**AC servomotor with resolver, shaft height 63**

**Who needs it**
- Builders of packaging, handling and machine-tool axes. They bolt the motor to a gearbox or metal machine wall and need quick, smooth moves.

**Ratings**
- 6.4 N m at standstill, 5.4 N m at 3,000 rpm (1.7 kW), 17 N m peak; safe at 6,000 rpm
- Rotor inertia at most 4.5 kg cm²
- Cogging at most 0.05 N m
- Continuous duty in 40 °C air without a fan; no holding brake

**Shaft loads**
- 800 N radial at the middle of the shaft end; 250 N axial toward the motor
- 15,000 h bearing life under the radial load at a mean 1,500 rpm

**Must fit**
- IEC 60072 flange FF130: pilot 110 j6, 3.5 mm high; four M8 screws on a 130 mm circle, put in from the motor's side
- Plain shaft end 24 k6 x 50 mm with an M8 centre thread
- Inverter on 400 V mains: 600 V link, 7 A continuous, 20 A peak; inputs for a six-pole resolver and a KTY84 sensor
- M23 cables, six-pin power and twelve-pin signal; each outlet turnable through at least 240°

**Limits**
- Motors stand side by side at 140 mm pitch
- At most 220 mm behind the flange face and 115 mm above the shaft axis
- At most 11 kg

**Environment and safety**
- IP64: dust and splashes, no oil standing at the shaft
- Exposed metal earthed, at most 0.1 ohm

**Service**
- Resolver replaceable with the motor on the machine

**Business**
- 12,000 a year; mid-priced. Cost matters, but not at the expense of the ratings.
- We machine, wind and assemble in-house. Regular suppliers cover castings, forgings, pressings, sheet metal, mouldings, rubber, springs, fasteners, magnets and electrical parts.

**Design reasoning**

**What the ratings ask of the rotor**

Inertia sets the rotor's diameter. I choose 51 mm over the magnets and a 60 mm core. The core with its shaft gives ½ × 0.70 kg × (2.2 cm)² = 1.7 kg cm², and 206 g of magnets at 23.8 mm radius add 1.2. With the other turning parts I estimate 3.8. At 60 mm over the magnets, core and magnets alone would reach 2.9 × (60/51)⁴ = 5.6, over the limit.

In a 53 mm bore, 6.4 N m asks for 6.4 / (π/2 × 0.053² × 0.060) = 24 kPa of shear on the bore, and the peak for 64 kPa. Neodymium magnets on the surface can give that without rotor copper losses, which a fanless motor could hardly shed.

**A bare stack between castings**

The flange is 126 mm square and its screws sit 46 mm from the axis each way. The body is therefore a cross, 125 mm over its arms, with a channel at each corner. A closed aluminium frame round the stator would add a heat joint and another large machined part. I leave the stack bare and painted, and clamp it between a front shield and a winding housing. A bearing shield and an end cover follow. The lengths are 40 + 64 + 36 + 43 + 13 = 196 mm.

Each M8 screw enters its channel sideways. From spot face to stack there are 33.5 mm, so a 25 mm screw with its 8 mm head just goes in. A long 6 mm hexagon bit then passes down the channel with 0.3 mm to spare.

**Tooth coils**

A distributed winding would span a pole, about 40 mm at the middle of the slots, and its phases would cross in the heads. Nine 12 mm teeth with one coil each keep the heads to 13.6 mm beyond the core, and a folded aramid paper separates the phases. Each coil has 65 turns of 1.06 mm wire, three coils to a phase.

I estimate 1.04 N m/A hot, so 6.3 A gives 6.6 N m. A phase is about 1.0 ohm hot, and 3 × 6.3² × 1.0 = 119 W. The sides offer 0.5 × 0.196 = 0.098 m²; at 10 W/m²K and 60 K they shed 59 W. The flange must carry the other half.

Nine slots and six poles cog every 20°. Two rotor packs stand 10° apart, half that period. One stamped sheet serves both, because turning it over reverses its 5° offset.

A glass bandage holds the magnets. At 6,000 rpm they pull 0.206 × 0.0238 × 628² = 1,930 N in all, or 1,930 / 2π = 307 N along the band. On 0.385 × 60 mm that is 13 MPa. The air gap left is 0.6 mm.

**Bearings and shaft**

The front bearing locates the rotor, so the shaft end keeps its place as the motor warms. The rear one slides and is preloaded with 120 N by a wave spring. The load acts 46.5 mm ahead of the front bearing's middle, and the bearings are 117.5 mm apart. The front one carries 800 × 164 / 117.5 = 1,117 N and the rear one 317 N.

A 6205 with 14 kN capacity lasts (14,000 / 1,117)³ = 1,970 million turns. That is 21,900 h at 1,500 rpm and half as long at a steady 3,000. O-rings in both seats keep the outer rings from creeping.

The C45 shaft sees 800 × 46.5 = 37 N m at the front bearing, which is 24 MPa in 25 mm. The peak torque adds about 6 MPa in the neighbouring ring groove. Bending there is 23 MPa; even a notch factor of 4 makes that only 92, and C45 bears some 250 in rotating bending.

**Castings and clamping**

At 12,000 a year, dies pay for the four housing parts. A380 needs draft, rounded cores and even walls; fits, joint faces, grooves and threads are machined. The castings weigh about 1.45 kg. In iron of the same shape they would add some 2.4 kg and break the mass limit.

Four M5 x 170 screws clamp everything from the bearing shield to the front shield. At 4 kN each and a friction of 0.15 they hold 2,400 N at the joints. The peak torque asks for 17 / 0.0636 = 270 N at the screws' radius.

Spigots do the centring. End sheets with a 110 mm bore form the stack's registers, and the front and rear spigots have 0.04 mm play on diameter.

**Other parts at this volume**

Laminations are stamped from 0.5 mm electrical steel. End insulators are moulded in PPS, which stands the heat of the winding. Slot papers, gaskets and labels are cut on steel-rule dies. The resolver clamps are sintered, which forms toe and heel in one pressing. Bearings, magnets, resolver, connectors, plugs, keys, rings and standard screws are bought.

**Connectors, leads and earth**

A straight plug and its cable bend would not fit in the 53 mm left above the roof. Turnable angle sockets stand at most 104.3 mm above the axis and swing 270°.

Three 1.5 mm² phase leads go through a keyed plug to the winding. Six resolver leads and two sensor leads have plugs of their own. Two power pins stay free.

Varnish insulates every sheet. A slotted spring pin therefore runs through the whole stack, presses on each punched edge and is pinched in a slot in either casting. It earths the sheets and sets their angle. The connector's earth lead ends on a bare spot face in the winding housing.

**Assembly and service**

1. Stack, pin and bake the stator sheets; insulate, wind and impregnate.
2. Build the rotor on its shaft, bandage it and balance it.
3. Secure the front bearing in its shield, then the rotor in the bearing.
4. Guide the stator over the rotor in a jig, against the magnets' pull.
5. Add the winding housing, its sockets and the power connector.
6. Slide the bearing shield over the rear bearing and tighten the tie screws; add shim, spring and ring.
7. Fit and align the resolver, then the signal connector, the plugs and the cover.

With the cover off, the resolver's plug, clamps and nut are in reach. Changing the power connector is harder: the bearing shield covers its plug, so the tie screws must come out.

**Check against the brief**

- Standstill torque: 6.6 N m at 6.3 A by estimate; to be tested.
- 5.4 N m at 3,000 rpm: 5.2 A loses 81 W in copper, and iron about 30 W, less than at standstill; to be tested.
- Peak 17 N m: about 18 A by estimate, up to some 2,500 rpm; to be tested.
- 6,000 rpm: bandage at 13 MPa, where cured glass banding bears several hundred. The winding's voltage, 70 V per 1,000 rpm, peaks at 594 V, just under the link; to be tested. Above 70.7 V the coils need fewer turns.
- Inertia: about 3.8 kg cm² by estimate; to be tested.
- Cogging: about 0.03 N m at the magnets' arc limit by estimate; to be tested.
- Continuous duty: a rise of about 90 K puts the winding near 130 °C; to be tested between neighbours at 140 mm pitch, which warm two sides. PET in the slots would be at its limit there, and the inverter's 145 °C trip lies above it. The slot liners and phase separators are therefore of aramid paper and the wedges of glass-epoxy laminate, which cost more but stand at least 180 °C (class H). This is still the weakest spot, because the sensor touches only two phases and at standstill the third can take twice its usual loss. A trial motor, held still with that phase at its crest current, must show that its hottest turns stay below 180 °C until the inverter trips.
- Shaft loads and life: strength and fatigue life met, 21,900 h against 15,000; 250 N of thrust less the preload puts only 130 N on the front bearing. That its grease lasts as long near 100 °C isn't shown; the grease must be chosen with the bearing maker. A thrust above 120 N overcomes the preload, and the shaft then moves by the front bearing's own axial play and up to 0.02 mm of float in its seat.
- Flange, shaft end and M8 screws: met (pilot 110 x 3.5 mm, holes on 130 mm, end 24 x 50 mm with M8 thread), with screws no longer than 25 mm and a long bit.
- Pitch: met, 126.6 mm of 140 over the flange's beads.
- Length: met, 196 mm of 220; 201 mm with the signal outlet turned to the rear.
- Height: met, 104.3 mm of 115.
- Mass: met, about 9 kg of 11 as drawn.
- Outlets: met, 270° each for the 240° asked, but one may have to be turned out of the other's way. The power outlet cannot point straight back.
- Inverter and cables: six-pole resolver, KTY84 sensor and M23 sockets with six and twelve pins, met; 6.3 A of 7 and 18 A of 20 by estimate, to be tested.
- IP64: to be tested. Only the bearing's own seal closes the shaft; if that lets dust in, the hub needs a shaft seal.
- Earth: to be tested on every motor, at 10 A.
- Resolver service: met, provided the axis can turn freely while the new resolver is aligned. For an axis that can't, another way to align it must be worked out.
- Cost: not costed.

design.py (build123d, millimetres) builds the pieces and their assembly, and ends with product, the parts list, where each made piece names the folder of its shop programs. Its other words: bodies: what moves as one, the first standing still; joins: how the copies of a body hold; joints: a tree, each at 0 in the pose drawn; after: joints that move first; holds_by: the pair that keeps a setting, or hand, or load; flexible: thin and springy; stops: copies that meet at the end of a range; cables: drawn only; order: each copy with the way it comes from, and how far; show: about six seconds of the product at work; stands: false if it is held, hung or bolted down; mounted: what a wall, door or bench holds; in_place: wound, tied or threaded where it sits; carries: the load of its use; yearly: how many are made in a year; spec: the ratings, loads, sizes and flows of such a product; drives: what moves each axis; tolerances: datums, sizes and fits that matter, by piece. Part 1 of 3:

FILE: design.py
"""Six-pole AC servomotor with a bare stack, shaft height 63: 6.4 N m at standstill, 5.4 N m at 3000 rpm, resolver, no brake."""
import functools
import math

from build123d import *

# Pieces of the motor have Z along the shaft toward the rear and Y up.

# ---- Body: a square whose corners are scooped out for the mounting bolts
SHAFT_HEIGHT = 63
BODY, LOBE, CHANNEL_R, EDGE_R = 125, 80, 11, 4.5
FRONT_L, STACK_L, HOUSING_L, SHIELD_L, COVER_L = 40, 64, 36, 43, 13
HOUSING_Z = FRONT_L + STACK_L
SHIELD_Z = HOUSING_Z + HOUSING_L
COVER_Z = SHIELD_Z + SHIELD_L

# ---- The two rear joints close metal to metal; a rebate round the outside squeezes each gasket by 20%
GASKET_T, GASKET_INSET, REBATE_W, REBATE_DEPTH = 1, 0.7, 3.2, 0.8

# ---- Common to the die castings
STOCK, LEAD_IN = 0.5, 0.5
DRAFT, SHORT_DRAFT, CORE_DRAFT, SHORT_CORE_DRAFT = 0.9, 1.5, 1.8, 3
WEB, FLOOR_R, ROOM_R, CORE_TIP_R, BOSS_D, RIB = 4, 1.2, 3, 0.8, 12, 3
ROOM, ROOM_LOBE, ROOF = 117, 72, 57.4
STACK_REGISTER, STACK_SPIGOT_L, MOUTH_D = 110, 1.8, 104
REAR_REGISTER, REAR_SPIGOT_L, REGISTER_DEPTH, SPIGOT_PLAY = 114, 3, 3.5, 0.04
BOSS_FAR, BOSS_NEAR = 55, 32
TIE_AT = [(i * BOSS_FAR, j * BOSS_NEAR) for i in (1, -1) for j in (1, -1)]
COVER_AT = [(y, x) for x, y in TIE_AT]
DOWEL_AT, STACK_DOWEL, SHIELD_DOWEL, DOWEL_IN, DOWEL_DEPTH, DOWEL_CORE, DOWEL_SOCKET = (-BOSS_NEAR, -BOSS_FAR), 8, 6, 8, 8.5, 3.6, 5.2
DOWEL_ANGLE = math.degrees(math.atan2(DOWEL_AT[1], DOWEL_AT[0]))
DOWEL_WALL, DOWEL_SLIT, DOWEL_SLOT_L, DOWEL_SLOT_W, DOWEL_SLOT_DEPTH = 0.75, 1.5, 8.8, 7.92, 9
TIE_M, TIE_L, TIE_HOLE, TIE_TAP, TIE_SEAT, TIE_POCKET = 5, 170, 5.6, 12.5, 37.5, 9.2
TIE_THREAD, TIE_SHANK, TIE_WELL, TIE_WELL_FLOOR = 22, 4.5, 6.2, 18
PITCH = {2.5: 0.45, 3: 0.5, 4: 0.7, 5: 0.8, 8: 1.25}

# ---- Front shield: flange to IEC 60072 FF130, pilot 110 j6
FLANGE, FLANGE_CORNERS, FLANGE_T, FLANGE_PARTING, FLANGE_R = 126, 155, 10, 8, 2
BEAD_H, BEAD_W, BEAD_L = 0.3, 1.2, 88
BOLT_CIRCLE, BOLT_HOLE = 130, 9
BOLTS_AT = [(i * BOLT_CIRCLE / math.sqrt(8), j * BOLT_CIRCLE / math.sqrt(8)) for i in (1, -1) for j in (1, -1)]
PILOT_D, PILOT_L = 110, 3.5
DISH_D, DISH_LEDGE, DISH_FLOOR, DISH_R = 103, 3.5, 7, 2.5
HUB_D, HUB_FACE, HUB_BORE, HUB_FLOOR = 66, 2, 55, 9.5
PIN_HOLE, PIN_HOLE_R, PIN_HOLE_ANGLE, PIN_HOLE_DEPTH = 5, 59, 248, 6
SCOOP_R, SCOOP_LIP_R = 8.5, 8
FRONT_ROOM_LOBE, INNER_HUB_D, INNER_HUB_END, SHOULDER_BORE, FRONT_RIB_H = 68, 60, 31, 46, 4
BOLT_SEAT, BOLT_SPOT, SEAT_LEDGE, FLANGE_RIM = 6.5, 16.5, 0.4, 2.5  # spot faces for ISO 4762 M8 screws on ISO 7089 washers
CAST_SEAT = BOLT_SEAT + 0.3

# ---- Bearings (bore, outside, width, over the inner ring) and retaining rings (groove, groove width, thickness, free edge)
FRONT_BEARING, REAR_BEARING = (25, 52, 15, 33.6), (20, 47, 14, 28.6)
FRONT_BEARING_Z, REAR_BEARING_AT, BALL_D = 14, -8, 7.9
REAR_BEARING_Z = SHIELD_Z + REAR_BEARING_AT
BORE_RING_52, BORE_RING_47 = (55, 2.15, 2, 47), (49.5, 1.85, 1.75, 42)  # DIN 472
SHAFT_RING_30, SHAFT_RING_25, SHAFT_RING_20 = (28.6, 1.6, 1.5, 34.6), (23.9, 1.3, 1.2, 29), (19, 1.3, 1.2, 23.5)  # DIN 471
SLIDING_SEAT = REAR_BEARING[1] + 0.01  # H6
SHIM_ID, SHIM_OD, SHIM_T = 37, 46.8, 0.5  # DIN 988 37 x 47, whose outside is d12
SPRING_OD, SPRING_ID, SPRING_T, SPRING_H, SPRING_PRESS, SPRING_WAVES = 46.5, 39, 0.4, 2, 0.2, 4
REAR_RING_AT = REAR_BEARING_AT + REAR_BEARING[2] + SHIM_T + SPRING_H
# Graded shims behind its two circlips leave the locating bearing 0.02 of end float at most
BORE_SHIM, SHAFT_SHIM = (45, 51.8, 0.3), (25.1, 31, 0.3)
FRONT_BORE_RING_Z, FRONT_SHAFT_RING_Z = FRONT_BEARING_Z - BORE_SHIM[2] - BORE_RING_52[2], FRONT_BEARING_Z - SHAFT_SHIM[2] - SHAFT_RING_25[2]
# O-rings keep the outer rings from creeping: in front squeezed 20%; behind 13% and greased, so that 25 N slide the bearing (105 N dry)
FRONT_CREEP_RING, FRONT_CREEP_GROOVE_D = (51, 2), 55.2
CREEP_RING, CREEP_GROOVE_D, CREEP_GROOVE_W = (46, 2), 50.5, 2.8
FRONT_CREEP_Z, CREEP_AT = FRONT_BEARING_Z + FRONT_BEARING[2] / 2, REAR_BEARING_AT + REAR_BEARING[2] / 2

# ---- Winding housing, bearing shield and cover
SHIELD_PROUD, SHIELD_PARTING, PARTING_STEP, COVER_EDGE_R = 0.5, 12.5, 0.3, 1.5
REAR_CHANNEL_R = 10  # a long 6 mm hexagon bit passes straight down the channels to the mounting screws
EARTH_AT, EARTH_BOSS_D, EARTH_FACE, EARTH_M, EARTH_TAP, EARTH_ANGLE = (-24, 52), 8.5, 14, 4, 8, 9
EARTH_SPOT, BOSS_R = EARTH_BOSS_D + 0.7, 1.3
NOSE_D, NOSE_L, REAR_HUB_D, REAR_HUB_FACE, SPIGOT_BORE = 56, 10, 58, 28, 108
PHASE_BOSS_AT, PHASE_BOSS_FACE, SENSOR_BOSS_AT, SENSOR_BOSS_FACE, SENSOR_HOLE = (54.5, -17.5), 15, (-54.5, 17.5), 27, 9
COVER_WALL, COVER_M, COVER_SCREW_L, COVER_HOLE, COVER_SEAT, COVER_POCKET, COVER_THREAD, COVER_TAP = 3, 4, 12, 4.5, 4, 7.6, 8, 10
SCREW_SEAL = (4.5, 7, 1)

# ---- Stator: nine teeth, each needle-wound with a coil of its own, so that no two phases cross; three coils a phase, in star
# 0.85 T in the gap and 1.4 T in the teeth give 70 V at 1000 rpm and 1.14 N m/A cold, 1.04 hot. The wire, 1.14 over its enamel,
# fills 66% of a coil's section all the way round; a phase has 0.70 ohm, and the hot copper loses 120 W at standstill torque,
# which leave through the body and the flange.
TURNS, WIRE_D = 65, 1.06
SHEET_STEEL, SHEET, END_SHEETS = "electrical steel M400-50A", 0.5, 4
CORE_Z, CORE_L = FRONT_L + END_SHEETS * SHEET, STACK_L - 2 * END_SHEETS * SHEET
SHEETS = round(CORE_L / SHEET)
BORE, SLOTS, TOOTH, SLOT_MOUTH, SLOT_FROM, SLOT_TO, SLOT_R, SLOT_FLOOR_R, PUNCH_R = 53, 9, 12, 3, 29, 47, 0.6, 4, 0.3
SLOT_ANGLE, PHASES, FIRST_COIL = 360 / SLOTS, 3, 220
SHEET_TIE_HOLE, SHEET_DOWEL_HOLE = 5.5, STACK_DOWEL
# Liners lap the end insulators and wedges lap the liners' lips: no way from copper to earthed metal is shorter than 3
FILM, RESIN, LINER_OUT, WEDGE_T, WEDGE_W = 0.25, 0.03, 3, 1, 7.4
LINED = FILM + 2 * RESIN
INSULATOR_WALL, INSULATOR_DRAFT, RIM_H, ARM_H, ARM_R, CHEEK_T, CHEEK_H = 1.6, 0.6, 15, 4.5, 1.5, 2, 8.5
COIL_FROM, COIL_R, NEEDLE_LANE = 30, 0.5, SLOT_MOUTH
SEPARATOR_FROM, SEPARATOR_TO, SEPARATOR_OUT = SLOT_FROM + LINED + WEDGE_T + RESIN, 49.4, 8
SENSOR_L, SENSOR_W, SENSOR_H, SENSOR_R, SENSOR_SLOT = 12, 4, 2.4, 45, 4

# ---- Rotor: two packs, half a cogging period apart; the arc of the diametrically magnetised magnets cancels what is left
POLES, ROTOR_D, MAGNET_T, MAGNET_ANGLE, BANDAGE_T, SKEW = 6, 44, 3.5, 54, 0.4, SLOT_ANGLE / 8
# Sheets are counted to give each pack its length within 0.25; the magnets are shorter still, and a graded shim closes the row
MAGNET_L, CORE_SHIM = 29.5, (30.1, 42, 1)
PACK_L, PIP_W, PIP_H, SHEET_PLAY = CORE_L / 2, 2, 1, 0.1
DISC_D, DISC_T, DISC_SHRINK = 48, 4, 0.08
CORE_RING_Z = CORE_Z + CORE_L + DISC_T + CORE_SHIM[2]
KEY_W, KEY_H, KEY_L, KEY_SUNK, KEYWAY_H = 8, 7, 56, 4, 3.3  # DIN 6885 A

# ---- Resolver, size 21
RESOLVER_D, RESOLVER_L, RESOLVER_AT, RESOLVER_STEP, RESOLVER_NECK = 52, 27, 14, 18, 47
RESOLVER_BORE, RESOLVER_ROTOR_D, RESOLVER_GAP, RESOLVER_HUB = 12.7, 31, 0.4, 20
RESOLVER_Z = SHIELD_Z + RESOLVER_AT
# Its key lies in line with the magnet packs' key, which leaves 3 degrees to trim; the stator can turn 12 either way
TAIL_KEY_W, TAIL_KEY_L, TAIL_KEY_SUNK, TAIL_KEYWAY_H, TAIL_KEY_Z = 3, 10, 1.8, 1.4, RESOLVER_Z + 10  # DIN 6885 A
TRIM_NOTCH_W, TRIM_NOTCH_H = 3, 1.5
CLAMP_ANGLES, CLAMP_R, CLAMP_BOSS_D, CLAMP_M, CLAMP_SCREW_L, CLAMP_TAP = (30, 150, 270), 30, 7, 3, 14, 8
CLAMP_T, CLAMP_W, CLAMP_TOE, CLAMP_HEEL, CLAMP_HEEL_T, CLAMP_HOLE = 4, 10, 6, 8, 3, 3.4
CLAMP_DROP = RESOLVER_AT + RESOLVER_STEP - REAR_HUB_FACE

# ---- Shaft: end to DIN 748, 24 k6 x 50, for a hub that clamps; centre hole M8 to DIN 332, less its counterbore
END_D, END_L, END_CHAMFER = 24, 50, 1
CENTRE_M, CENTRE_TAP, CENTRE_CONE, TAIL_CENTRE = 8, 19, 12.2, 4
K_FIT, BOND_PLAY, SLIP = 0.01, 0.05, 0.02
COLLAR_D, COLLAR_Z, ABUTMENT_D, SEAT_D, WAIST_D, SPACER_D = 34, 33, 31, 30, 26, 17
SEAT_Z, SEAT_END = CORE_Z - DISC_T, CORE_RING_Z + 4
DISC_BORE = SEAT_D - BOND_PLAY - DISC_SHRINK  # H7, shrunk on the packs' seat
JOURNAL_END = REAR_BEARING_Z + REAR_BEARING[2] + 4
TAIL_M, TAIL_PITCH, RELIEF_D, RELIEF_W, WASHER, NUT_AF, NUT_H = 12, 1, 10.4, 2.5, (13, 18, 1.1), 18, 6
WASHER_Z = RESOLVER_Z + RESOLVER_L
RELIEF_Z, TAIL_END = WASHER_Z - 1.5, WASHER_Z + 9

# ---- Turnable angle connectors, M23 x 1: place (along, across), heading, height, height of the nose, length of the nose
POWER_AT, POWER_HEADING, POWER_H, POWER_NOSE_Z, POWER_NOSE_L = (123.5, 14.5), 130, 42.5, 27, 39.5
SIGNAL_AT, SIGNAL_HEADING, SIGNAL_H, SIGNAL_NOSE_Z, SIGNAL_NOSE_L = (165.5, -16), 196, 40, 24.5, 35.5
PAD_Y, PAD, PAD_R, LEAD_HOLE, POWER_FOOT_ANGLE, SIGNAL_FOOT_ANGLE = 61.8, 27, 4.5, 16, 90, 225
FOOT_BORE, BUSH_BORE, BUSH_L, BUSH_COLLAR_D, BUSH_COLLAR_T, BUSH_PLAY = 14.4, 13.8, 6, 17.2, 1, 0.3
SWIVEL_RANGE, SWIVEL_FROM, STOP_H = 270, 121, 3
STOP_ANGLE = (360 - SWIVEL_RANGE) / 2
SNAP_RING, SNAP_GAP, SNAP_Z, SNAP_GROOVE_D, SNAP_PLAY = (18, 20.2, 1.2), 5, 5, 16.7, 0.05
FOOT, FOOT_T, FOOT_R, FOOT_PITCH, FOOT_M, FOOT_SCREW_L, FOOT_HOLE, FOOT_TAP = 25.5, 3, 3, 19.8, 2.5, 8, 2.7, 6.5
FOOT_HOLES = [(i * FOOT_PITCH / 2, j * FOOT_PITCH / 2) for i in (1, -1) for j in (1, -1)]
FOOT_RING, FOOT_GROOVE_W, FOOT_GROOVE_H, SWIVEL_D, SWIVEL_H, SWIVEL_PLAY = (18, 1.5), 2.1, 1.15, 19, 15.5, 0.03
SWIVEL_RING, SWIVEL_RING_Z, SWIVEL_GROOVE_W, LOCK_M, LOCK_L, LOCK_Z = (17, 1.3), 13.4, 1.8, 3, 8, 10
BARREL_D, BARREL_FROM, BARREL_WALL, SKIRT_D = 25.6, 35, 2.3, 23
NOSE_NECK_D, NOSE_COLLAR_D, NOSE_THREAD_D, NOSE_TIP_D, NOSE_BORE = 21, 24.4, 23, 21.4, 19.4
NOSE_TIP_L, NOSE_THREAD_L, NOSE_GROOVE_L, NOSE_COLLAR_L = 4, 9, 1.5, 3.5
LUG_W, LUG_H, LUG_OUT, CHIN_W, CHIN_OUT = 6, 12, 4, 3, 2.2
INSERT_FROM, INSERT_DEPTH, PIN_TAIL, PIN_BARREL, SLEEVE_T = 11, 14, 14, 0.4, 0.9  # the crimp barrels lie 3 deep in the insert
POWER_PIN_D, POWER_PIN_R, POWER_PIN_SUNK = 2, 6, 4
EARTH_PIN_SUNK, EARTH_TAB_T, EARTH_TAB_W, EARTH_TAB_AT = 2, 0.6, 4, 20
SIGNAL_PIN_D, SIGNAL_PIN_R, INNER_PIN_R, SIGNAL_PIN_SUNK = 1, 5.6, 2.3, 7

# ---- Blank labels: length along the shaft, width, place along, place across
LABEL_T, LABEL_R, TOP_LABEL, SIDE_LABEL = 0.2, 2, (34, 46, 61, 0), (40, 26, 71.5, 17.5)

# ---- Leads over their insulation
POWER_LEAD_D, LINK_D, SIGNAL_LEAD_D, BEND_RATIO = 2.2, 1.6, 1, 3.3
LINK_LANES, STAR_LANE, TAIL_LANE, TAIL_ANGLE = (42, 39.5, 37), 34.5, 45, 5
RESOLVER_PINS, SENSOR_PINS = (3, 10, 7, 8, 0, 1), (4, 5)
LOOP_Y, LOOP_FROM, LOOP_TO, OUTLET_X = 49.5, -5, 22, -11.5

# ---- Keyed plugs inside (diameter, socket's length, plug's length, length engaged, radius of the leads); each passes a lead bush
PHASE_PLUG, RESOLVER_PLUG, SENSOR_PLUG = (12, 18, 11, 7, 3.2), (8, 12, 8, 5, 2), (7, 16, 8, 5, 1)
SOCKET_WALL, SOCKET_KEY, SOCKET_BACK, PLUG_PLAY = 1, 0.8, 6, 0.1
EAR_REACH, EAR_W, EAR_T = 12, 6, 1.6
SENSOR_SOCKET_AT = (SENSOR_BOSS_AT[0] + EAR_REACH, SENSOR_BOSS_AT[1])
CLIP_AT, CLIP_T, CLIP_W, CLIP_REACH, PHASE_CLIP_REACH, CLIP_SCREW_L = (0, CLAMP_R), 0.8, 6, 9, 14, 8

# ---- Screws to ISO 4762 (head diameter, key) and the earth terminal
CAP_HEAD = {2.5: (4.5, 2), 3: (5.5, 2.5), 4: (7, 3), 5: (8.5, 4)}
EARTH_SCREW_L, EARTH_LUG_T, EARTH_LUG_D, EARTH_LUG_L, EARTH_BARREL_D, EARTH_WASHER = 8, 0.8, 8, 14, 3.6, (4.3, 9, 0.5)


# ======== Features that several pieces share
def polar(r, angle):
    return r * math.cos(math.radians(angle)), r * math.sin(math.radians(angle))


def lean(length, angle):
    return length * math.tan(math.radians(angle))


def drafted(sketch, z0, z1, angle, mode=Mode.ADD):
    """The sketch at z0, narrowing toward z1."""
    face = sketch.face().moved(Location((0, 0, z0)))
    if face.normal_at().Z * (z1 - z0) < 0:
        face = -face
    prism = Solid.extrude(face, (0, 0, z1 - z0))
    sides = [f for f in prism.faces() if abs(f.normal_at().Z) < 0.5]
    add(prism.draft(sides, Plane((0, 0, z0), z_dir=(0, 0, z1 - z0)), angle), mode=mode)


def half_section(points):
    """A closed outline of (radius, z) or (radius, z, corner radius)."""
    with BuildSketch(Plane.XZ) as outline:
        with BuildLine():
            Polyline([p[:2] for p in points], close=True)
        make_face()
        for r, z, corner in (p for p in points if len(p) == 3):
            fillet(outline.vertices().sort_by_distance((r, z, 0))[0], corner)
    return outline.sketch


def turned(points, mode=Mode.ADD, at=((0, 0),)):
    """A half section revolved about Z, at each of the places."""
    solid = Solid.revolve(half_section(points).face(), 360, Axis.Z)
    with Locations(*at):
        add(solid, mode=mode)


def band(inner_d, outer_d, z0, z1):
    return [(inner_d / 2, z0), (outer_d / 2, z0), (outer_d / 2, z1), (inner_d / 2, z1)]


def drill_depth(size, tap_depth):
    return tap_depth + 3 * PITCH[size]


def tapped(size, depth, face, way, at):
    """Blind tapped holes from z = face, along Z by the sign of way."""
    core, deep = (size - PITCH[size]) / 2, drill_depth(size, depth)
    steps = [(0, 0), (size / 2 + 0.2, 0), (size / 2, 0.2), (size / 2, depth), (core, depth), (core, deep), (0, deep + lean(core, 20))]
    turned([(r, face + way * z) for r, z in steps], Mode.SUBTRACT, at)


def dowel_hole(d, face):
    """Reamed H7 in a hole that is drilled 0.2 under and 1 deeper."""
    r, core, deep = d / 2, d / 2 - 0.1, DOWEL_DEPTH + 1
    steps = [(0, 0), (r + 0.3, 0), (r, 0.3), (r, DOWEL_DEPTH), (core, DOWEL_DEPTH), (core, deep), (0, deep + lean(core, 20))]
    turned([(r, face - z) for r, z in steps], Mode.SUBTRACT, [DOWEL_AT])


def dowel_slot(face, way):
    """Pinches an end of the stack's spring pin between bare flanks and leaves it free radially, so that the spigot alone centres."""
    with BuildSketch(Plane.XY.offset(face)) as slot:
        with Locations(DOWEL_AT):
            SlotOverall(DOWEL_SLOT_L, DOWEL_SLOT_W, rotation=DOWEL_ANGLE)
    extrude(slot.sketch, DOWEL_SLOT_DEPTH, dir=(0, 0, way), mode=Mode.SUBTRACT)
    mouth = DOWEL_SLOT_L / 2 + 0.2
    turned([(0, face), (mouth, face), (0, face + way * mouth)], Mode.SUBTRACT, [DOWEL_AT])


def cored(d, z0, z1, at, angle=SHORT_DRAFT, blind=False):
    """Cast holes that widen from d at z0 toward z1."""
    turned([(0, z0), (d / 2, z0, CORE_TIP_R) if blind else (d / 2, z0), (d / 2 + lean(abs(z1 - z0), angle), z1), (0, z1)], Mode.SUBTRACT, at)


def cross(grow=0.0, channel_r=CHANNEL_R):
    """The body's outline, grown all round."""
    with BuildSketch() as outline:
        Rectangle(BODY + 2 * grow, LOBE + 2 * grow)
        Rectangle(LOBE + 2 * grow, BODY + 2 * grow)
        fillet([v for v in outline.vertices() if abs(abs(v.X) - abs(v.Y)) > 1], EDGE_R + grow)
        fillet([v for v in outline.vertices() if abs(abs(v.X) - abs(v.Y)) < 1], channel_r - grow)
    return outline.sketch


def room_outline(round_d, bosses, lobe=ROOM_LOBE, roof=ROOM / 2):
    """The inside of a casting: it follows the lobes, with bosses in their corners and an arc at each channel."""
    with BuildSketch() as outline:
        Rectangle(ROOM, lobe)
        with Locations((0, roof)):
            Rectangle(lobe, roof + ROOM / 2, align=(Align.CENTER, Align.MAX))
        Circle(round_d / 2)
        with Locations(bosses):
            Circle(BOSS_D / 2, mode=Mode.SUBTRACT)
        fillet(corners(outline), ROOM_R)
    return outline.sketch


def corners(sketch):
    """The vertices at which an outline has a kink."""
    ends = [(edge @ t, edge % t) for edge in sketch.edges() for t in (0, 1)]
    ways = {v: [way for place, way in ends if (place - Vector(v)).length < 1e-4] for v in sketch.vertices()}
    return [v for v, (a, b) in ways.items() if a.cross(b).length > 0.02]


def edges_at(part, z):
    return part.edges().filter_by(Plane.XY).filter_by_position(Axis.Z, z - 0.01, z + 0.01)


def pad_plane(place, piece_z, angle=0):
    along, across = polar(1, angle)
    return Plane((place[1], PAD_Y, place[0] - piece_z), x_dir=(across, 0, along), z_dir=(0, 1, 0))


def connector_pad(plane):
    """A milled seat, the counterbored hole for the lead bush and four tapped holes through the roof."""
    with BuildSketch(plane) as seat:
        RectangleRounded(PAD, PAD, PAD_R)
    extrude(seat.sketch, 2, mode=Mode.SUBTRACT)
    turned(band(0, LEAD_HOLE, -FOOT_SCREW_L, 0), Mode.SUBTRACT, [plane.location])
    turned(band(0, BUSH_COLLAR_D + BUSH_PLAY, -BUSH_COLLAR_T - BUSH_PLAY / 2, 0), Mode.SUBTRACT, [plane.location])
    tapped(FOOT_M, FOOT_TAP, 0, -1, [plane.location * Pos(*place) for place in FOOT_HOLES])


# ======== Die castings
def flange_outline(inset=0.0):
    with BuildSketch() as flange:
        Rectangle(FLANGE - 2 * inset, FLANGE - 2 * inset)
        Circle(FLANGE_CORNERS / 2 - inset, mode=Mode.INTERSECT)
        fillet(flange.vertices(), FLANGE_R)
    return flange.sketch


def scooped_outline(grow=0.0):
    """Behind the flange each channel is scooped out round its mounting screw."""
    with BuildSketch() as outline:
        Rectangle(BODY + 2 * grow, LOBE + 2 * grow)
        Rectangle(LOBE + 2 * grow, BODY + 2 * grow)
        fillet([v for v in outline.vertices() if abs(abs(v.X) - abs(v.Y)) > 1], EDGE_R + grow)
        with Locations(BOLTS_AT):
            Circle(SCOOP_R - grow, mode=Mode.SUBTRACT)
        fillet(corners(outline), SCOOP_LIP_R + grow)
    return outline.sketch


@functools.cache
def front_shield_casting():
    floor, top = DISH_FLOOR + WEB, FRONT_L + STACK_SPIGOT_L + STOCK
    with BuildSketch() as ribs:
        with PolarLocations(0, 4, angular_range=180):
            SlotOverall(DISH_D - 10, RIB + 1)
    with BuildSketch() as bolt_seats:  # sunk in the flange's back
        add(flange_outline(FLANGE_RIM))
        add(scooped_outline(SEAT_LEDGE), mode=Mode.SUBTRACT)
        fillet(corners(bolt_seats), FLANGE_R)
    with BuildSketch() as beads:  # along the parting, on either side
        RectangleRounded(FLANGE + 2 * BEAD_H, BEAD_L, 1)
    with BuildPart() as room:
        drafted(room_outline(MOUTH_D + 2, [*TIE_AT, DOWEL_AT], FRONT_ROOM_LOBE), top, WEB, SHORT_DRAFT)
        hub, dish = INNER_HUB_D / 2, DISH_D / 2 + RIB
        turned([(0, WEB), (dish + 0.2, WEB), (dish - 1, floor, 2), (hub + lean(INNER_HUB_END - floor, 2), floor), (hub, INNER_HUB_END, 2), (0, INNER_HUB_END)], Mode.SUBTRACT)
        turned([(0, WEB), (PIN_HOLE, WEB), (PIN_HOLE - 0.5, floor - 1.5, 1), (0, floor - 1.5)], Mode.SUBTRACT, [polar(PIN_HOLE_R, PIN_HOLE_ANGLE)])
        fillet(edges_at(room, WEB), 0.8)
        drafted(ribs.sketch, floor, floor + FRONT_RIB_H, 7, Mode.SUBTRACT)
        fillet([e for e in edges_at(room, floor) if not e.is_closed], FLOOR_R)
    with BuildPart() as seats:
        for seat in bolt_seats.faces():
            drafted(seat, FLANGE_T + FLANGE_R, CAST_SEAT, SHORT_CORE_DRAFT)
        fillet(edges_at(seats, CAST_SEAT), 0.5)
    with BuildPart() as casting:
        with Locations((0, 0, FLANGE_PARTING)):
            Cylinder(FLANGE_CORNERS, FLANGE_T - FLANGE_PARTING, align=(Align.CENTER, Align.CENTER, Align.MIN))
        drafted(scooped_outline(), FLANGE_T, FRONT_L + STOCK, DRAFT)
        fillet([e for e in edges_at(casting, FLANGE_T) if not e.is_closed], FLANGE_R)
        drafted(flange_outline(PARTING_STEP), FLANGE_PARTING, top, DRAFT, Mode.INTERSECT)
        drafted(flange_outline(), FLANGE_PARTING, -STOCK, 2)
        drafted(beads.sketch, FLANGE_PARTING, FLANGE_PARTING - BEAD_W, SHORT_CORE_DRAFT)
        pilot, spigot, nose = PILOT_D / 2 + STOCK, STACK_REGISTER / 2 + STOCK, -PILOT_L - STOCK
        turned([(0, nose), (pilot, nose), (pilot + 0.2, -STOCK, 0.8), (pilot + 1.5, -STOCK), (pilot + 1.5, 0), (0, 0)])
        turned([(0, FRONT_L), (spigot + 0.2, FRONT_L), (spigot, top), (0, top)])
        # Dish round the hub, and the cored bore
        face, seat_end = HUB_FACE - STOCK, FRONT_BEARING_Z + FRONT_BEARING[2] - STOCK
        mouth, seat, shoulder = HUB_BORE / 2 - 0.3, FRONT_BEARING[1] / 2 - 0.25, SHOULDER_BORE / 2 - STOCK
        turned([(0, nose), (DISH_D / 2, nose), (DISH_D / 2 - 0.4, DISH_LEDGE), (DISH_D / 2 - 1.6, DISH_LEDGE + 0.4),
                (DISH_D / 2 - 2, DISH_FLOOR, DISH_R), (HUB_D / 2 + 0.6, DISH_FLOOR, 1.5), (HUB_D / 2, face),
                (mouth, face), (mouth - 0.4, HUB_FLOOR - STOCK, 0.8), (seat, HUB_FLOOR - STOCK), (seat - 0.55, seat_end, 0.8),
                (shoulder, seat_end), (shoulder - 0.2, INNER_HUB_END), (0, INNER_HUB_END)], Mode.SUBTRACT)
        add(room.part, mode=Mode.SUBTRACT)
        add(seats.part, mode=Mode.SUBTRACT)
        cored(BOLT_HOLE - 1.5, CAST_SEAT, -STOCK, BOLTS_AT, SHORT_CORE_DRAFT)
        cored(TIE_HOLE, WEB + 1, FRONT_L + STOCK, [DOWEL_AT], blind=True)
        cored(PIN_HOLE - 1.5, PIN_HOLE_DEPTH - STOCK, -STOCK - 1, [polar(PIN_HOLE_R, PIN_HOLE_ANGLE)], SHORT_CORE_DRAFT, blind=True)
        cored(TIE_WELL, TIE_WELL_FLOOR, FRONT_L + STOCK, TIE_AT)
        cored(TIE_M - 2, TIE_WELL_FLOOR - TIE_TAP, TIE_WELL_FLOOR, TIE_AT, 2, blind=True)
    return casting.part


def front_bore():
    """The hub's mouth, then the locating bearing's seat (H6) and shoulder."""
    mouth, seat, seat_end = HUB_BORE / 2, FRONT_BEARING[1] / 2, FRONT_BEARING_Z + FRONT_BEARING[2]
    return [(mouth + LEAD_IN, HUB_FACE), (mouth, HUB_FACE + LEAD_IN), (mouth, HUB_FLOOR), (seat + LEAD_IN, HUB_FLOOR), (seat, HUB_FLOOR + LEAD_IN),
            (seat, seat_end), (SHOULDER_BORE / 2, seat_end), (SHOULDER_BORE / 2, INNER_HUB_END + 1)]


def spigot_outline(d, face, tip):
    """From the chamfered tip of a spigot to the face that it stands on."""
    return [(d / 2 - LEAD_IN, tip), (d / 2, tip + math.copysign(LEAD_IN, face - tip)), (d / 2, face)]


def turn_spigot(d, face, tip, inside=0):
    beyond = tip + math.copysign(1, tip - face)
    turned([(inside, tip), *spigot_outline(d, face, tip), (BODY, face), (BODY, beyond), (inside, beyond)], Mode.SUBTRACT)


def register_outline(face):
    r = REAR_REGISTER / 2
    return [(r + 0.3, face), (r, face - 0.3), (r, face - REGISTER_DEPTH)]


def turn_register(face):
    turned([(0, face + 1), (BODY, face + 1), (BODY, face), *register_outline(face), (0, face - REGISTER_DEPTH)], Mode.SUBTRACT)


def rim_band(inset):
    """From the body's outline, so far in, to the wall of the rebate."""
    with BuildSketch() as rim:
        add(cross(-inset))
        add(cross(-REBATE_W), mode=Mode.SUBTRACT)
    return rim.sketch


def mill_rebate(face):
    extrude(Plane.XY.offset(face - REBATE_DEPTH) * rim_band(-1), REBATE_DEPTH + 1, dir=(0, 0, 1), mode=Mode.SUBTRACT)


def make_front_shield():
    with BuildPart() as shield:
        add(front_shield_casting())
        turn_spigot(PILOT_D, 0, -PILOT_L)
        turn_spigot(STACK_REGISTER - SPIGOT_PLAY, FRONT_L, FRONT_L + STACK_SPIGOT_L)
        turned([(0, 0), (HUB_D / 2 + 2, 0), (HUB_D / 2 + 2, HUB_FACE), *front_bore(), (0, INNER_HUB_END + 1)], Mode.SUBTRACT)
        turned(band(0, BORE_RING_52[0], FRONT_BORE_RING_Z, FRONT_BORE_RING_Z + BORE_RING_52[1]), Mode.SUBTRACT)
        turned(band(0, FRONT_CREEP_GROOVE_D, FRONT_CREEP_Z - CREEP_GROOVE_W / 2, FRONT_CREEP_Z + CREEP_GROOVE_W / 2), Mode.SUBTRACT)
        turned(band(0, BOLT_SPOT, BOLT_SEAT, FRONT_L), Mode.SUBTRACT, BOLTS_AT)
        r = BOLT_HOLE / 2
        turned([(0, 0), (r + LEAD_IN, 0), (r, LEAD_IN), (r, FLANGE_T + 1), (0, FLANGE_T + 1)], Mode.SUBTRACT, BOLTS_AT)
        r = PIN_HOLE / 2
        turned([(0, 0), (r + 0.3, 0), (r, 0.3), (r, PIN_HOLE_DEPTH), (0, PIN_HOLE_DEPTH + lean(r, 20))], Mode.SUBTRACT, [polar(PIN_HOLE_R, PIN_HOLE_ANGLE)])
        tapped(TIE_M, TIE_TAP, TIE_WELL_FLOOR, -1, TIE_AT)
        dowel_slot(FRONT_L, -1)
    return shield.part


SOCKET_BOSSES = [(PHASE_BOSS_AT, PHASE_BOSS_FACE), (SENSOR_BOSS_AT, SENSOR_BOSS_FACE)]


def wall_boss(place, wall):
    with BuildSketch() as boss:
        SlotCenterPoint(wall, place, EARTH_BOSS_D)
    return boss.sketch


@functools.cache
def winding_housing_casting():
    top, tip, spigot = HOUSING_L + STOCK, -STACK_SPIGOT_L - STOCK, STACK_REGISTER / 2 + STOCK
    bosses = [(EARTH_AT, (EARTH_AT[0], ROOF), EARTH_FACE + STOCK), *(((x, y), (math.copysign(ROOM / 2, x), y), face) for (x, y), face in SOCKET_BOSSES)]
    with BuildPart() as room:
        drafted(room_outline(REAR_REGISTER - 2 * STOCK, [*TIE_AT, DOWEL_AT], roof=ROOF), top, WEB, CORE_DRAFT)
        for place, wall, face in bosses:
            drafted(wall_boss(place, wall), WEB, face, 2, Mode.SUBTRACT)
            fillet([e for e in room.edges(Select.NEW) if WEB + 1 < e.center().Z < face - 1], BOSS_R)
        fillet(edges_at(room, WEB), FLOOR_R)
    with BuildPart() as casting:
        drafted(cross(), -STOCK, top, DRAFT)
        turned([(0, tip), (spigot, tip), (spigot + 0.2, 0), (0, 0)])
        add(room.part, mode=Mode.SUBTRACT)
        cored(MOUTH_D, tip, WEB + FLOOR_R, [(0, 0)], 4)
        cored(TIE_HOLE, -STOCK, top, TIE_AT)
        cored(DOWEL_CORE, -STOCK, top, [DOWEL_AT])
        cored(EARTH_M - 1.5, EARTH_FACE - EARTH_TAP, EARTH_FACE + STOCK, [EARTH_AT], 2, blind=True)
    return casting.part


def make_winding_housing():
    with BuildPart() as housing:
        add(winding_housing_casting())
        turn_spigot(STACK_REGISTER - SPIGOT_PLAY, 0, -STACK_SPIGOT_L)
        turn_register(HOUSING_L)
        mill_rebate(HOUSING_L)
        dowel_slot(0, 1)
        dowel_hole(SHIELD_DOWEL, HOUSING_L)
        turned(band(0, EARTH_SPOT, EARTH_FACE, EARTH_FACE + 2), Mode.SUBTRACT, [EARTH_AT])  # bare spot face for the earth lug
        tapped(EARTH_M, EARTH_TAP, EARTH_FACE, -1, [EARTH_AT])
        for place, face in SOCKET_BOSSES:
            tapped(CLAMP_M, CLAMP_TAP, face, -1, [place])
        connector_pad(pad_plane(POWER_AT, HOUSING_Z))
    return housing.part


@functools.cache
def bearing_shield_casting():
    top, hub_top = SHIELD_L + STOCK, REAR_HUB_FACE + STOCK
    root = lean(hub_top - WEB, 2)
    with BuildSketch() as hub:  # with a boss for the cable clamp, and a boss and a rib for each resolver clamp
        Circle(REAR_HUB_D / 2 + root)
        with Locations(CLIP_AT):
            Circle(CLAMP_BOSS_D / 2 + root)
        with PolarLocations(CLAMP_R, len(CLAMP_ANGLES), CLAMP_ANGLES[0]):
            Circle(CLAMP_BOSS_D / 2 + root)
            SlotCenterToCenter(2 * CLAMP_HEEL, RIB + 2 * root)
        fillet(corners(hub), 1.5)
    with BuildPart() as room:
        drafted(room_outline(REAR_REGISTER - 2 * STOCK, TIE_AT + COVER_AT, roof=ROOF), top, WEB, SHORT_DRAFT)
        drafted(hub.sketch, WEB, hub_top, 2, Mode.SUBTRACT)
        fillet(edges_at(room, WEB), FLOOR_R)
    with BuildPart() as casting:
        drafted(cross(SHIELD_PROUD - PARTING_STEP, REAR_CHANNEL_R), SHIELD_PARTING, -STOCK, SHORT_DRAFT)
        drafted(cross(SHIELD_PROUD, REAR_CHANNEL_R), SHIELD_PARTING, top, DRAFT)
        tip, spigot, nose = -REAR_SPIGOT_L - STOCK, REAR_REGISTER / 2 + STOCK, NOSE_D / 2
        turned([(0, -NOSE_L), (nose, -NOSE_L, 1), (nose + 0.5, -STOCK, FLOOR_R), (SPIGOT_BORE / 2 - 0.3, -STOCK, FLOOR_R), (SPIGOT_BORE / 2, tip),
                (spigot, tip), (spigot + 0.2, -STOCK, 0.8), (spigot + 1.5, -STOCK), (spigot + 1.5, 0), (0, 0)])
        add(room.part, mode=Mode.SUBTRACT)
        seat, resolver = SLIDING_SEAT / 2 - 0.25, RESOLVER_D / 2 - 0.3
        turned([(0, -NOSE_L), (seat - 0.6, -NOSE_L), (seat, RESOLVER_AT + STOCK), (resolver - 0.5, RESOLVER_AT + STOCK, 0.8), (resolver, hub_top), (0, hub_top)], Mode.SUBTRACT)
        cored(TIE_HOLE, TIE_SEAT, -STOCK, TIE_AT)
        cored(TIE_POCKET, TIE_SEAT, top, TIE_AT, SHORT_CORE_DRAFT)
        cored(TIE_HOLE, SHIELD_L - COVER_THREAD, -STOCK, [place for place in COVER_AT if place != DOWEL_AT])
        cored(DOWEL_SOCKET, SHIELD_L - COVER_THREAD, -STOCK, [DOWEL_AT])  # takes the dowel with play, so that the spigot alone centres
        cored(SENSOR_HOLE, WEB, -STOCK, [SENSOR_SOCKET_AT], 15)
        cored(COVER_M - 1.5, SHIELD_L - COVER_THREAD, top, COVER_AT)
    return casting.part


def rear_bore():
    """The resolver's seat, then the floating bearing's."""
    resolver, seat = RESOLVER_D / 2, SLIDING_SEAT / 2
    return [(resolver + LEAD_IN, REAR_HUB_FACE), (resolver, REAR_HUB_FACE - LEAD_IN), (resolver, RESOLVER_AT),
            (seat + LEAD_IN, RESOLVER_AT), (seat, RESOLVER_AT - LEAD_IN), (seat, -NOSE_L - 1)]


HUB_HOLES = [CLIP_AT, *(polar(CLAMP_R, a) for a in CLAMP_ANGLES)]


def make_bearing_shield():
    with BuildPart() as shield:
        add(bearing_shield_casting())
        turn_spigot(REAR_REGISTER - SPIGOT_PLAY, 0, -REAR_SPIGOT_L, SPIGOT_BORE / 2 - 2)
        turn_register(SHIELD_L)
        mill_rebate(SHIELD_L)
        reach = CLAMP_R + CLAMP_HEEL + RIB
        turned([(0, REAR_HUB_FACE + 1), (reach, REAR_HUB_FACE + 1), (reach, REAR_HUB_FACE), *rear_bore(), (0, -NOSE_L - 1)], Mode.SUBTRACT)
        turned([(0, -NOSE_L), (SLIDING_SEAT / 2 + 1, -NOSE_L), (SLIDING_SEAT / 2 - 1, 2 - NOSE_L), (0, 2 - NOSE_L)], Mode.SUBTRACT)
        ring_back = REAR_RING_AT + BORE_RING_47[2]
        turned(band(0, BORE_RING_47[0], ring_back - BORE_RING_47[1], ring_back), Mode.SUBTRACT)
        turned(band(0, CREEP_GROOVE_D, CREEP_AT - CREEP_GROOVE_W / 2, CREEP_AT + CREEP_GROOVE_W / 2), Mode.SUBTRACT)
        tapped(COVER_M, COVER_TAP, SHIELD_L, -1, COVER_AT)
        tapped(CLAMP_M, CLAMP_TAP, REAR_HUB_FACE, -1, HUB_HOLES)
        connector_pad(pad_plane(SIGNAL_AT, SHIELD_Z, SIGNAL_FOOT_ANGLE))
    return shield.part


@functools.cache
def end_cover_casting():
    floor, spigot = COVER_L - COVER_WALL, REAR_REGISTER / 2 + STOCK
    with BuildPart() as room:
        drafted(room_outline(SPIGOT_BORE + 1, TIE_AT + COVER_AT), -REAR_SPIGOT_L, floor, SHORT_CORE_DRAFT)
        fillet(edges_at(room, floor), FLOOR_R)
    with BuildPart() as casting:
        drafted(cross(SHIELD_PROUD, REAR_CHANNEL_R), 0, COVER_L, SHORT_DRAFT)
        drafted(cross(SHIELD_PROUD, REAR_CHANNEL_R), 0, -STOCK, 10)
        fillet(edges_at(casting, COVER_L), COVER_EDGE_R)
        turned([(0, -REAR_SPIGOT_L), (spigot, -REAR_SPIGOT_L), (spigot + 0.2, 0), (0, 0)])
        add(room.part, mode=Mode.SUBTRACT)
        cored(COVER_HOLE, COVER_SEAT, -STOCK, COVER_AT, SHORT_CORE_DRAFT)
        cored(COVER_POCKET, COVER_SEAT, COVER_L, TIE_AT + COVER_AT, SHORT_CORE_DRAFT)
    return casting.part


def make_end_cover():
    with BuildPart() as cover:
        add(end_cover_casting())
        turn_spigot(REAR_REGISTER - 5 * SPIGOT_PLAY, 0, -REAR_SPIGOT_L)
    return cover.part


def make_gasket():
    """Drawn at its free thickness."""
    with BuildPart() as gasket:
        extrude(rim_band(GASKET_INSET), GASKET_T, dir=(0, 0, 1))
    return gasket.part


# ======== Stator
def slot_half_width(x, inset=0.0):
    """Teeth have parallel flanks, so the slot widens outward."""
    return lean(x, SLOT_ANGLE / 2) - (TOOTH / 2 + inset) / math.cos(math.radians(SLOT_ANGLE / 2))


def slot_corners(inset=0.0):
    """Of half a slot along X: under the tooth's tip, at its root, and where the floor, square to either tooth, meets the other half."""
    start, floor = SLOT_FROM + inset, SLOT_TO - inset
    root = Vector(floor, -TOOTH / 2 - inset).rotate(Axis.Z, SLOT_ANGLE / 2)
    return [(start, slot_half_width(start, inset)), (root.X, root.Y), (floor / math.cos(math.radians(SLOT_ANGLE / 2)), 0)]


def slot_outline(inset=0.0):
    half = slot_corners(inset)
    with BuildSketch() as slot:
        Polygon(*((x, -y) for x, y in half), *half[1::-1], align=None)
        fillet(slot.vertices().sort_by(Axis.X)[-1], SLOT_FLOOR_R - inset)
        fillet(corners(slot), SLOT_R - inset)
    return slot.sketch


def lamination_blank(bore):
    with BuildSketch() as blank:
        add(cross())
        Circle(bore / 2, mode=Mode.SUBTRACT)
        with Locations(TIE_AT):
            Circle(SHEET_TIE_HOLE / 2, mode=Mode.SUBTRACT)
        with Locations(DOWEL_AT):
            Circle(SHEET_DOWEL_HOLE / 2, mode=Mode.SUBTRACT)
    return blank.sketch


def slot_punch():
    with BuildSketch() as punch:
        add(slot_outline())
        with Locations((BORE / 2, 0)):
            Rectangle(2 * (SLOT_FROM - BORE / 2), SLOT_MOUTH)
        fillet(corners(punch), PUNCH_R)
    return punch.sketch


def make_stator_lamination():
    with BuildPart() as lamination:
        with BuildSketch():
            add(lamination_blank(BORE))
            punch = slot_punch()
            with PolarLocations(0, SLOTS):
                add(punch, mode=Mode.SUBTRACT)
        extrude(amount=SHEET)
    return lamination.part


def make_end_lamination():
    """Four of these at each end of the stack form the register for a casting's spigot."""
    with BuildPart() as lamination:
        extrude(lamination_blank(STACK_REGISTER), SHEET)
    return lamination.part


def make_slot_liner():
    """Its lips are folded in under the teeth's tips."""
    with BuildPart() as liner:
        with BuildSketch():
            add(slot_outline(RESIN))
            add(slot_outline(RESIN + FILM), mode=Mode.SUBTRACT)
            with Locations((SLOT_FROM, 0)):
                Rectangle(2 * WEDGE_T, SLOT_MOUTH, mode=Mode.SUBTRACT)
        extrude(amount=CORE_L + 2 * LINER_OUT)
    return liner.part


def make_slot_wedge():
    with BuildPart() as wedge:
        with BuildSketch():
            RectangleRounded(CORE_L + 2 * LINER_OUT, WEDGE_W, 1)
        extrude(amount=WEDGE_T)
    return wedge.part


def rim_outline(grow):
    """Follows the floors of the slots."""
    with BuildSketch() as rim:
        RegularPolygon(SLOT_TO + grow, SLOTS, major_radius=False)
        fillet(rim.vertices(), SLOT_FLOOR_R + grow)
    return rim.sketch


def insulator_arm():
    """Covers the end of a tooth along X; a cheek keeps the turns out of the bore."""
    start, cheek = COIL_FROM - CHEEK_T / 2, COIL_FROM - RESIN - CHEEK_T
    blocks = []
    for x, length, height in ((start, SLOT_TO + INSULATOR_WALL / 2 - start, ARM_H), (cheek, CHEEK_T, CHEEK_H)):
        with BuildSketch() as plan:
            with Locations((x + length / 2, 0)):
                Rectangle(length, TOOTH)
        with BuildPart() as block:
            drafted(plan.sketch, 0, height, INSULATOR_DRAFT)
            fillet(edges_at(block, height).filter_by(Axis.X), ARM_R)
        blocks.append(block.part)
    with BuildSketch() as hollow:
        with Locations(((COIL_FROM + SLOT_TO) / 2, 0)):
            RectangleRounded(SLOT_TO - COIL_FROM, TOOTH - 2 * INSULATOR_WALL, 1)
    with BuildPart() as pocket:
        drafted(hollow.sketch, 0, ARM_H - INSULATOR_WALL, SHORT_DRAFT)
        fillet(edges_at(pocket, ARM_H - INSULATOR_WALL), 0.5)
    with BuildPart() as arm:
        add(blocks)
        add(pocket.part, mode=Mode.SUBTRACT)
    return arm.part


def make_end_insulator():
    """The coils are wound over its arms, which lie between the liners' ends; its rim stands between them and the casting."""
    arm = insulator_arm()
    with BuildPart() as insulator:
        drafted(rim_outline(INSULATOR_WALL), 0, RIM_H, INSULATOR_DRAFT)
        drafted(rim_outline(0), 0, RIM_H, -INSULATOR_DRAFT, Mode.SUBTRACT)
        with PolarLocations(0, SLOTS, SLOT_ANGLE / 2):
            add(arm)
        fillet([e for e in insulator.edges(Select.NEW) if e.center().Z > ARM_R / 2], COIL_R)
    return insulator.part


def coil_build(x):
    """How thick the turns lie so far out along a tooth, up to the needle's lane."""
    return lean(x, SLOT_ANGLE / 2) - NEEDLE_LANE / 2 / math.cos(math.radians(SLOT_ANGLE / 2)) - TOOTH / 2 - LINED


def make_coil():
    """The bundle of turns round a tooth along X, about the middle of the stack."""
    flank, end = TOOTH / 2 + LINED, SLOT_TO - LINED
    with BuildSketch(Plane.YZ.offset(COIL_FROM)) as tooth:
        RectangleRounded(2 * flank, CORE_L + 2 * (ARM_H + RESIN), ARM_R)
    with BuildPart() as coil:
        with BuildSketch() as bundle:
            Polygon((COIL_FROM, flank), (end, flank), (end, flank + coil_build(end)), (COIL_FROM, flank + coil_build(COIL_FROM)), align=None)
            fillet(bundle.vertices(), COIL_R)
        sweep(path=tooth.sketch.wire())
    return coil.part


def make_phase_separator():
    """A folded paper that springs open against both coils of a slot, from its floor to the wedge, and stands out at both ends."""
    with BuildPart() as separator:
        with BuildSketch():
            with Locations((SEPARATOR_FROM, 0)):
                for inset, mode in ((0, Mode.ADD), (FILM, Mode.SUBTRACT)):
                    SlotOverall(2 * (SEPARATOR_TO - SEPARATOR_FROM - inset), NEEDLE_LANE - 2 * (RESIN + inset), mode=mode)
            split(bisect_by=Plane.YZ.offset(SEPARATOR_FROM))
        extrude(amount=CORE_L + 2 * SEPARATOR_OUT)
    return separator.part


def make_temperature_sensor():
    """Lies in the fold of a separator, between two phases."""
    with BuildPart() as sensor:
        Box(SENSOR_W, SENSOR_H, SENSOR_L)
        fillet(sensor.edges().filter_by(Axis.Z), 0.8)
    return sensor.part


# ======== Rotor
def shaft_outline():
    """Lengths of the shaft from its end to its tail: diameter, from, to."""
    front_end = FRONT_BEARING_Z + FRONT_BEARING[2]
    return [(END_D + K_FIT, -END_L, 0), (FRONT_BEARING[0] + K_FIT, 0, front_end), (ABUTMENT_D, front_end, COLLAR_Z), (COLLAR_D, COLLAR_Z, SEAT_Z),
            (SEAT_D - BOND_PLAY, SEAT_Z, SEAT_END), (WAIST_D, SEAT_END, REAR_BEARING_Z), (REAR_BEARING[0] + K_FIT, REAR_BEARING_Z, JOURNAL_END),
            (SPACER_D, JOURNAL_END, RESOLVER_Z), (RESOLVER_BORE - SLIP, RESOLVER_Z, RELIEF_Z), (TAIL_M, RELIEF_Z, TAIL_END)]


def chamfered(lengths):
    """The half section of a stepped shaft, with each outer corner broken."""
    points, sizes = [], [0, *(d for d, _, _ in lengths), 0]
    for k, (d, z0, z1) in enumerate(lengths):
        first, last = (END_CHAMFER if other == 0 else 0.3 for other in (sizes[k], sizes[k + 2]))
        points += [(d / 2 - first, z0), (d / 2, z0 + first)] if d > sizes[k] else [(d / 2, z0)]
        points += [(d / 2, z1 - last), (d / 2 - last, z1)] if d > sizes[k + 2] else [(d / 2, z1)]
    return points


def shaft_grooves():
    """Diameter, from, width: three for retaining rings, and the thread's relief."""
    return [(SHAFT_RING_25[0], FRONT_SHAFT_RING_Z, SHAFT_RING_25[1]), (SHAFT_RING_30[0], CORE_RING_Z + SHAFT_RING_30[2] - SHAFT_RING_30[1], SHAFT_RING_30[1]),
            (SHAFT_RING_20[0], REAR_BEARING_Z + REAR_BEARING[2], SHAFT_RING_20[1]), (RELIEF_D, RELIEF_Z, RELIEF_W)]


# Seat, middle, length, width and depth of each keyway
KEYWAYS = [(SEAT_D, CORE_Z + CORE_L / 2, KEY_L, KEY_W, KEY_SUNK), (RESOLVER_BORE, TAIL_KEY_Z, TAIL_KEY_L, TAIL_KEY_W, TAIL_KEY_SUNK)]

def make_shaft():
    with BuildPart() as shaft:
        turned([(0, -END_L), *chamfered(shaft_outline()), (0, TAIL_END)])
        for d, z, width in shaft_grooves():
            turned(band(d, COLLAR_D, z, z + width), Mode.SUBTRACT)
        tapped(CENTRE_M, CENTRE_TAP, -END_L, 1, [(0, 0)])
        turned([(0, -END_L), (CENTRE_CONE / 2, -END_L), (0, lean(CENTRE_CONE / 2, 60) - END_L)], Mode.SUBTRACT)
        turned([(0, TAIL_END), (TAIL_CENTRE / 2, TAIL_END), (0, TAIL_END - lean(TAIL_CENTRE / 2, 60))], Mode.SUBTRACT)
        for seat, z, length, width, depth in KEYWAYS:
            with BuildSketch(Plane((seat / 2 - depth, 0, z), x_dir=(0, 0, 1), z_dir=(1, 0, 0))):
                SlotOverall(length, width)
            extrude(amount=2 * depth, mode=Mode.SUBTRACT)
    return shaft.part


def parallel_key(length, width, height):
    with BuildPart() as key:
        with BuildSketch():
            SlotOverall(length, width)
        extrude(amount=height)
        chamfer(key.edges().filter_by(Plane.XY), 0.25)
    return key.part


def make_rotor_key():
    return parallel_key(KEY_L, KEY_W, KEY_H)


def make_resolver_key():
    return parallel_key(TAIL_KEY_L, TAIL_KEY_W, TAIL_KEY_W)


def make_rotor_lamination():
    """Pips between the poles place the magnets; turned over, the sheet gives the second pack its skew."""
    with BuildPart() as lamination:
        with BuildSketch() as outline:
            Circle(ROTOR_D / 2)
            with PolarLocations(ROTOR_D / 2, POLES, SKEW + 180 / POLES):
                Rectangle(2 * PIP_H, PIP_W)
            Circle((SEAT_D + SHEET_PLAY) / 2, mode=Mode.SUBTRACT)
            Rectangle(SEAT_D / 2 + KEYWAY_H, KEY_W + SHEET_PLAY, align=(Align.MIN, Align.CENTER), mode=Mode.SUBTRACT)
            fillet(corners(outline), PUNCH_R)
        extrude(amount=SHEET)
    return lamination.part


def make_magnet():
    with BuildPart() as magnet:
        revolve(half_section(band(ROTOR_D + 2 * RESIN, ROTOR_D + 2 * MAGNET_T, 0, MAGNET_L)), Axis.Z, MAGNET_ANGLE)
    return magnet.part


def ring(inner_d, outer_d, height, edge=0.0):
    with BuildPart() as plain:
        with BuildSketch():
            Circle(outer_d / 2)
            Circle(inner_d / 2, mode=Mode.SUBTRACT)
        extrude(amount=height)
        if edge:
            chamfer(plain.edges().filter_by(GeomType.CIRCLE), edge)
    return plain.part


def make_bandage():
    over = ROTOR_D + 2 * MAGNET_T
    return ring(over + RESIN, over + 2 * BANDAGE_T, CORE_L)


def make_balance_disc():
    return ring(DISC_BORE, DISC_D, DISC_T, LEAD_IN)


# ======== Bearings and what holds them
def bearing_inner(bore, outside, width, land):
    with BuildPart() as inner:
        add(ring(bore, land, width, LEAD_IN))
        with Locations((0, 0, width / 2)):
            Torus((bore + outside) / 4, BALL_D / 2 + 0.03, mode=Mode.SUBTRACT)
    return inner.part


def bearing_outer(bore, outside, width, land):
    """The outer ring with its seals and the row of balls, which runs in the inner ring's groove."""
    with BuildPart() as outer:
        add(ring(land + 0.2, outside, width, LEAD_IN))
        with Locations((0, 0, width / 2)):
            Torus((bore + outside) / 4, BALL_D / 2)
    return outer.part


def make_front_bearing_inner():
    return bearing_inner(*FRONT_BEARING)


def make_front_bearing_outer():
    return bearing_outer(*FRONT_BEARING)


def make_rear_bearing_inner():
    return bearing_inner(*REAR_BEARING)


def make_rear_bearing_outer():
    return bearing_outer(*REAR_BEARING)


def retaining_ring(size):
    """An open ring that tapers toward two eyes for the pliers."""
    groove, _, thickness, free = size
    way, eye = math.copysign(1, free - groove), abs(free - groove) / 4 + 0.9
    eye_r = groove / 2 + way * (eye + 0.1)
    eyes = [(math.sqrt(eye_r**2 - (eye + 1.5) ** 2), side * (eye + 1.5)) for side in (1, -1)]
    with BuildPart() as clip:
        with BuildSketch():
            for d, mode in zip(sorted((groove, free), reverse=True), (Mode.ADD, Mode.SUBTRACT)):
                with Locations((-0.5 * way * (d == free), 0)):
                    Circle(d / 2, mode=mode)
            Rectangle(groove, 2 * eye + 3, align=(Align.MIN, Align.CENTER), mode=Mode.SUBTRACT)
            with Locations(eyes):
                Circle(eye)
                Circle(1, mode=Mode.SUBTRACT)
        extrude(amount=thickness)
    return clip.part


def make_front_bore_ring():
    return retaining_ring(BORE_RING_52)


def make_rear_bore_ring():
    return retaining_ring(BORE_RING_47)


def make_front_shaft_ring():
    return retaining_ring(SHAFT_RING_25)


def make_core_ring():
    return retaining_ring(SHAFT_RING_30)


def make_rear_shaft_ring():
    return retaining_ring(SHAFT_RING_20)


def make_shim():
    return ring(SHIM_ID, SHIM_OD, SHIM_T)


def make_front_bore_shim():
    return ring(*BORE_SHIM)


def make_front_shaft_shim():
    return ring(*SHAFT_SHIM)


def make_core_shim():
    return ring(*CORE_SHIM)


def make_wave_spring():
    """Drawn a little into the shim that it presses on."""
    rise = (SPRING_H + SPRING_PRESS - SPRING_T) / 2
    rims = [Edge.make_spline([Vector(*polar(d / 2, a), rise * (1 - math.cos(math.radians(SPRING_WAVES * a)))) for a in range(0, 360, 10)], periodic=True)
            for d in (SPRING_ID, SPRING_OD)]
    with BuildPart() as spring:
        add(Solid.extrude(Face.make_surface_from_curves(*rims), (0, 0, SPRING_T)))
    return spring.part


def o_ring(bore, cord):
    with BuildPart() as seal:
        Torus((bore + cord) / 2, cord / 2)
    return seal.part


def make_bearing_o_ring():
    return o_ring(*CREEP_RING)


def make_front_o_ring():
    return o_ring(*FRONT_CREEP_RING)


# ======== Resolver
def make_resolver_stator():
    bore, outside, neck = RESOLVER_ROTOR_D / 2 + RESOLVER_GAP, (RESOLVER_D - SLIP) / 2, RESOLVER_NECK / 2
    with BuildPart() as stator:
        turned([(bore + 2, 0), (outside - LEAD_IN, 0), (outside, LEAD_IN), (outside, RESOLVER_STEP), (neck, RESOLVER_STEP), (neck, RESOLVER_L, 1),
                (bore + 2, RESOLVER_L), (bore, RESOLVER_L - 2), (bore, 2)])
        with Locations((0, 0, RESOLVER_L)):  # for the spanner that trims it
            Box(RESOLVER_D, TRIM_NOTCH_W, 2 * TRIM_NOTCH_H, mode=Mode.SUBTRACT)
    return stator.part


def make_resolver_rotor():
    """The wound rotor and the rotary transformer that feeds it, on one sleeve."""
    with BuildPart() as rotor:
        add(ring(RESOLVER_BORE, RESOLVER_HUB, RESOLVER_L, LEAD_IN))
        turned(band(RESOLVER_HUB - 2, RESOLVER_ROTOR_D, 2, RESOLVER_STEP - 3))
        turned(band(RESOLVER_HUB - 2, RESOLVER_ROTOR_D, RESOLVER_STEP, RESOLVER_L - 2))
        Box(RESOLVER_BORE / 2 + TAIL_KEYWAY_H, TAIL_KEY_W + SLIP, RESOLVER_L, align=(Align.MIN, Align.CENTER, Align.MIN), mode=Mode.SUBTRACT)
    return rotor.part


def make_resolver_clamp():
    """A claw: its heel stands on the rib, and the screw draws its toe down on the resolver."""
    heel = CLAMP_HEEL - CLAMP_HEEL_T
    side = [(-CLAMP_TOE, 0), (heel, 0, 0.8), (heel, -CLAMP_DROP), (CLAMP_HEEL, -CLAMP_DROP), (CLAMP_HEEL, CLAMP_T), (-CLAMP_TOE, CLAMP_T)]
    with BuildPart() as clamp:
        extrude(half_section(side), CLAMP_W / 2, both=True)
        toe_edges, *_, heel_edges = clamp.edges().filter_by(Axis.Z).group_by(Axis.X)
        fillet(toe_edges + heel_edges, 1)
        Hole(CLAMP_HOLE / 2)
    return clamp.part


def make_resolver_washer():
    return ring(*WASHER)


def make_resolver_nut():
    with BuildPart() as nut:
        with BuildSketch():
            RegularPolygon(NUT_AF / 2, 6, major_radius=False)
        extrude(amount=NUT_H)
        turned([(TAIL_M / 2, 0), (NUT_AF / 2, 0), (NUT_AF / 2 + 2, 1.6), (NUT_AF / 2 + 2, NUT_H - 1.6), (NUT_AF / 2, NUT_H), (TAIL_M / 2, NUT_H)], Mode.INTERSECT)
    return nut.part


# ======== Connectors: Z up from the pad, the nose along X
def swivel_stop(outside, z0, z1, middle):
    """One of the two cast teeth that meet at each end of the swivel."""
    tooth = half_section(band(FOOT_BORE, outside, z0, z1))
    revolve(tooth.rotate(Axis.Z, middle - STOP_ANGLE / 2), Axis.Z, STOP_ANGLE)


def snap_groove():
    turned(band(SNAP_GROOVE_D, SNAP_RING[1] + SNAP_PLAY, SNAP_Z - SNAP_PLAY, SNAP_Z + SNAP_RING[2]), Mode.SUBTRACT)
